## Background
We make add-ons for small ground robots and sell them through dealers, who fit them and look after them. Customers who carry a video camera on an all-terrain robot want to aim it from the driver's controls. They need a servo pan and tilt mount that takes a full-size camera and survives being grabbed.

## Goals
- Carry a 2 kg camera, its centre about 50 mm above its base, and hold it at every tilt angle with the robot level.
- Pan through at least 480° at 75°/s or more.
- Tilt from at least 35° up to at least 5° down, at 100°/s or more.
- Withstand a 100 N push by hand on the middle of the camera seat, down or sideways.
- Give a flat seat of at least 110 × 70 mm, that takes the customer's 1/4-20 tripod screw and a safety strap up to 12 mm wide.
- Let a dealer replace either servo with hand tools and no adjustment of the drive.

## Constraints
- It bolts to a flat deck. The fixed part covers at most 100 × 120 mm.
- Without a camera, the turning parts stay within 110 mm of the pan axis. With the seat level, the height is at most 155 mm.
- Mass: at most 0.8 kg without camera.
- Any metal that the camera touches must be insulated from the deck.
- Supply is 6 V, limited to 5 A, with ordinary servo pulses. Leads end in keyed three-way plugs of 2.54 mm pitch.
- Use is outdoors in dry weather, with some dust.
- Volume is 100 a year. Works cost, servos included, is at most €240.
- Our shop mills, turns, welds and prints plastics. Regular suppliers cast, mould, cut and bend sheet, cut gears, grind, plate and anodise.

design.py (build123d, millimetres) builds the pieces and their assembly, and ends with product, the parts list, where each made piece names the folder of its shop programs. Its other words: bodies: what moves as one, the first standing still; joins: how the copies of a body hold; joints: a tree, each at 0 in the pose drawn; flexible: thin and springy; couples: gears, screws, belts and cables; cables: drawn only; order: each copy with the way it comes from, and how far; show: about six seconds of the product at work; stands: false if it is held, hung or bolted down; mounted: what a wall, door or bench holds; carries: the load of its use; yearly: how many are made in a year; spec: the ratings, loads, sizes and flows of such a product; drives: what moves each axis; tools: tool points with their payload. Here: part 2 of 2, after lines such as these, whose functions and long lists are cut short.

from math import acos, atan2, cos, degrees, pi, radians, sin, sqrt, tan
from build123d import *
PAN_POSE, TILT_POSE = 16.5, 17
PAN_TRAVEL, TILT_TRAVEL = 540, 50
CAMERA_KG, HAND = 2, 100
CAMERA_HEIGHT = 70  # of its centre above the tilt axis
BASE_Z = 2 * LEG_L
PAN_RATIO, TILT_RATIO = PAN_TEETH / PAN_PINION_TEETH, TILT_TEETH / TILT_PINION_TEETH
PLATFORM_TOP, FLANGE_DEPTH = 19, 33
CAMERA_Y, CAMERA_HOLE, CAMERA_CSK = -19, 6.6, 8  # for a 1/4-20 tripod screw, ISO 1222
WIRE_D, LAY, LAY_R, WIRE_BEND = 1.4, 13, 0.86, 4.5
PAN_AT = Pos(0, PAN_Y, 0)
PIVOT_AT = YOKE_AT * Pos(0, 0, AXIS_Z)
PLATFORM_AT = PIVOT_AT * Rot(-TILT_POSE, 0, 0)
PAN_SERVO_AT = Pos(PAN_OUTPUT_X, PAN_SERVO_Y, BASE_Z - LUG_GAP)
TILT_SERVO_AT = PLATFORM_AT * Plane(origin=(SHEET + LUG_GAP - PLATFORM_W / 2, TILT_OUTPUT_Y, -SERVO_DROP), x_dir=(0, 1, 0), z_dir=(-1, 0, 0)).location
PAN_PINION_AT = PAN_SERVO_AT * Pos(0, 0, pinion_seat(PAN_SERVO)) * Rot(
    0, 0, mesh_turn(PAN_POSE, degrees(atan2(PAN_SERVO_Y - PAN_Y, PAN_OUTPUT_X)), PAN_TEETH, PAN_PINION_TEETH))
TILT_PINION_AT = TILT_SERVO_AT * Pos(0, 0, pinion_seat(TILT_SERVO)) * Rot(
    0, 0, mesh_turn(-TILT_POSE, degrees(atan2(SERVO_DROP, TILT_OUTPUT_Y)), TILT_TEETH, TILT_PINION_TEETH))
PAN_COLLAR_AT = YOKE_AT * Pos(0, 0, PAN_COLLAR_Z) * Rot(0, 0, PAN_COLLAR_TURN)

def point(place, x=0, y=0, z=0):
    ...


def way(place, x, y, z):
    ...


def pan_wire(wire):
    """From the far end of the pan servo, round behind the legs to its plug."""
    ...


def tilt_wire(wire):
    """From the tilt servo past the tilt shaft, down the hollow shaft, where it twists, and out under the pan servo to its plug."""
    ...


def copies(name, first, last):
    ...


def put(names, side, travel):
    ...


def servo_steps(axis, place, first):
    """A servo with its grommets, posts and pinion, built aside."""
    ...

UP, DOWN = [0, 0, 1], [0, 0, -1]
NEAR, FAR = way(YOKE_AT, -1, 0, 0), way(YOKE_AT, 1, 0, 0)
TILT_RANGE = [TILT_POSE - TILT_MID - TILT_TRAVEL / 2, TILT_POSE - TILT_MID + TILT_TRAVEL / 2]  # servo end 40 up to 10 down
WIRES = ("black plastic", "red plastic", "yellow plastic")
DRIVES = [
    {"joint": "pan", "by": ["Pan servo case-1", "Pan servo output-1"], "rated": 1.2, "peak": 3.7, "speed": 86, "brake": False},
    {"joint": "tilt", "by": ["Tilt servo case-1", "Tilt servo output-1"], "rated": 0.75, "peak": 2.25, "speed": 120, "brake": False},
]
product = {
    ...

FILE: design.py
    "joins": [
        ["Hollow shaft-1", "Yoke-1", "weld"],  # TIG with 5356 rod, all round from above
        ["Gear pin-1", "Yoke-1", "press"],
        # thrust along the tilt axis presses each of these onto its flange
        *[[bush, "Yoke-1", "press"] for bush in ("Tilt gear bush-1", "Bush-1")],
        *[[seat, "Platform-1", "press"] for seat in ("Bush-2", "Tilt hub-1")],
    ],
    "joints": [
        {"name": "pan", "type": "hinge", "on": "base", "moves": "yoke", "at": point(PAN_AT, z=BASE_Z), "axis": UP,
         "range": [-PAN_TRAVEL / 2 - PAN_POSE, PAN_TRAVEL / 2 - PAN_POSE]},
        {"name": "tilt", "type": "hinge", "on": "yoke", "moves": "platform", "at": point(PIVOT_AT), "axis": FAR, "range": TILT_RANGE},
        {"name": "pan servo", "type": "hinge", "on": "base", "moves": "pan pinion", "at": point(PAN_PINION_AT), "axis": UP},
        {"name": "tilt servo", "type": "hinge", "on": "platform", "moves": "tilt pinion", "at": point(TILT_PINION_AT), "axis": FAR},
    ],
    "couples": [
        {"follows": "pan servo", "drive": "pan", "ratio": -PAN_RATIO, "between": ["Pan pinion-1", "Pan gear-1"]},
        {"follows": "tilt servo", "drive": "tilt", "ratio": TILT_RATIO, "between": ["Tilt pinion-1", "Tilt gear-1"]},  # the pinion walks round the fixed gear
    ],
    "drives": DRIVES,
    # the tool point is the camera's centre, over its screw; it is balanced at mid tilt and asks 0.63 N m at most, at the ends
    "tools": [{"on": "Platform-1", "at": point(PLATFORM_AT, 0, CAMERA_Y, CAMERA_HEIGHT), "payload_kg": CAMERA_KG}],
    "carries": [{"on": ["Platform-1"], "newtons": 9.81 * CAMERA_KG}],
    # empty, it stands by itself; a tilted camera would tip it, so it is bolted down by the M3 threads in its feet
    "stands": False,
    "mounted": copies("Leg", 5, 8),
    # Supply: one rail, 6 V, limited to 5 A, from the user's receiver or servo controller; switching it off cuts both drives.
    # Neither has a brake, so the head is parked at mid tilt first, where the servo's own gears keep the balanced camera.
    # Pan servo (motor, driver board and potentiometer inside): pan lead to Plug-1; black ground, red 1.8 A at stall, yellow pulse.
    # Tilt servo (the same inside): tilt lead through the hollow shaft to Plug-2; black ground, red 2.5 A at stall, yellow pulse.
    "cables": [{"d": WIRE_D, "finish": finish, "through": lead(wire)} for lead in (pan_wire, tilt_wire) for wire, finish in enumerate(WIRES)],
    "order": [
        {"group": "tilt gear", "steps": [{"put": ["Tilt gear-1"]}, put(copies("Tilt gear screw", 1, 4), FAR, 20)]},
        {"group": "yoke", "steps": [
            {"put": ["Yoke-1"]},
            put("Hollow shaft-1", UP, 130),  # welded, then the bush seats are reamed in line
            put("Gear pin-1", UP, 80),
            put("Pan gear-1", DOWN, 60),
            put(copies("Gear screw", 1, 4), UP, 80),  # these and the other screws in acetal and nylon take a locking compound for plastics
            put("Tilt gear bush-1", NEAR, 15),
            put("Bush-1", FAR, 15),
            put("@tilt gear", FAR, 15),
            put(copies("Lock nut", 1, 4), NEAR, 15),
        ]},
        {"group": "pan servo", "steps": servo_steps("Pan", PAN_SERVO_AT, 1)},
        {"group": "tilt servo", "steps": servo_steps("Tilt", TILT_SERVO_AT, 5)},  # its pinion's screw takes removable thread locker, like all set screws
        {"group": "platform", "steps": [
            {"put": ["Platform-1"]},
            put("Bush-2", NEAR, 15),
            put("Tilt hub-1", FAR, 15),
            {"put": ["@tilt servo"], "path": [FAR * 20, way(PLATFORM_AT, 0, 0, -40)]},
            put(copies("Servo screw", 5, 8), NEAR, 30),
            # each nut is held while its screw is driven from outside, to 0.3 N m
            *[{"put": copies("Flange nut", first, first + 1), "path": [FAR * 12, way(PLATFORM_AT, 0, aside, 0), way(PLATFORM_AT, 0, 0, -40)]}
              for first, aside in ((5, -10), (7, 10))],
        ]},
        {"group": "tilt shaft", "steps": [  # the far collar, on the end with two grooves, is the head that the shaft stops on
            {"put": ["Tilt shaft-1"]},
            put("Tilt collar-2", FAR, 20),
            put("Tilt set screw-2", UP, 20),
            put("Tilt washer-2", NEAR, 140),
        ]},
        {"put": ["Base plate-1"]},
        put("Bearing body-1", DOWN, 20),
        put(copies("Bearing screw", 1, 4), UP, 20),
        put("@pan servo", DOWN, 30),
        put(copies("Servo screw", 1, 4), UP, 30),
        put(copies("Flange nut", 1, 4), DOWN, 40),  # likewise to 0.3 N m
        put(copies("Leg", 1, 4), DOWN, 50),
        put(copies("Leg screw", 1, 4), UP, 20),
        put(copies("Leg stud", 1, 4), DOWN, 30),
        put(copies("Leg", 5, 8), DOWN, 30),
        put("Thrust washer-1", UP, 20),
        put("@yoke", UP, 70),
        put("Thrust washer-2", DOWN, 30),
        put("Pan collar-1", DOWN, 30),
        put("Pan set screw-1", way(PAN_COLLAR_AT, 1, 0, 0), 15),  # into the tube's groove, to 1.5 N m
        {"put": ["@platform"], "path": [way(PLATFORM_AT, 0, -5, 0), [0, 0, 80]]},  # held at the gear's boss until the shaft is through
        put("@tilt shaft", FAR, 150),
        put("Tilt washer-1", NEAR, 20),
        put("Tilt collar-1", NEAR, 20),
        put("Tilt set screw-1", UP, 20),
        put("Hub screw-1", way(PLATFORM_AT, 0, 0, 1), 40),
        put(copies("Plug", 1, 2), UP, 20),  # each comes on its servo's lead, and Plug-2 is dropped through the hollow shaft
    ],
    "show": [
        {"move": {"pan": -85, "tilt": TILT_RANGE[1]}, "seconds": 1.6},
        {"move": {"pan": 0, "tilt": TILT_RANGE[0]}, "seconds": 1.6},
        {"move": {"pan": 85, "tilt": TILT_RANGE[1]}, "seconds": 1.6},
        {"move": {"pan": 0, "tilt": 0}, "seconds": 1.6},
    ],
    "spec": {"grams": 755, "volts": 6, "loads": [
        *[{"joint": drive["joint"], "newton_metres": drive["peak"]} for drive in DRIVES],  # each servo stalled
        *[{"on": "Platform-1", "newtons": HAND, "way": push, "at": point(PLATFORM_AT, z=PLATFORM_TOP)} for push in (DOWN, NEAR, FAR)],
    ]},
}
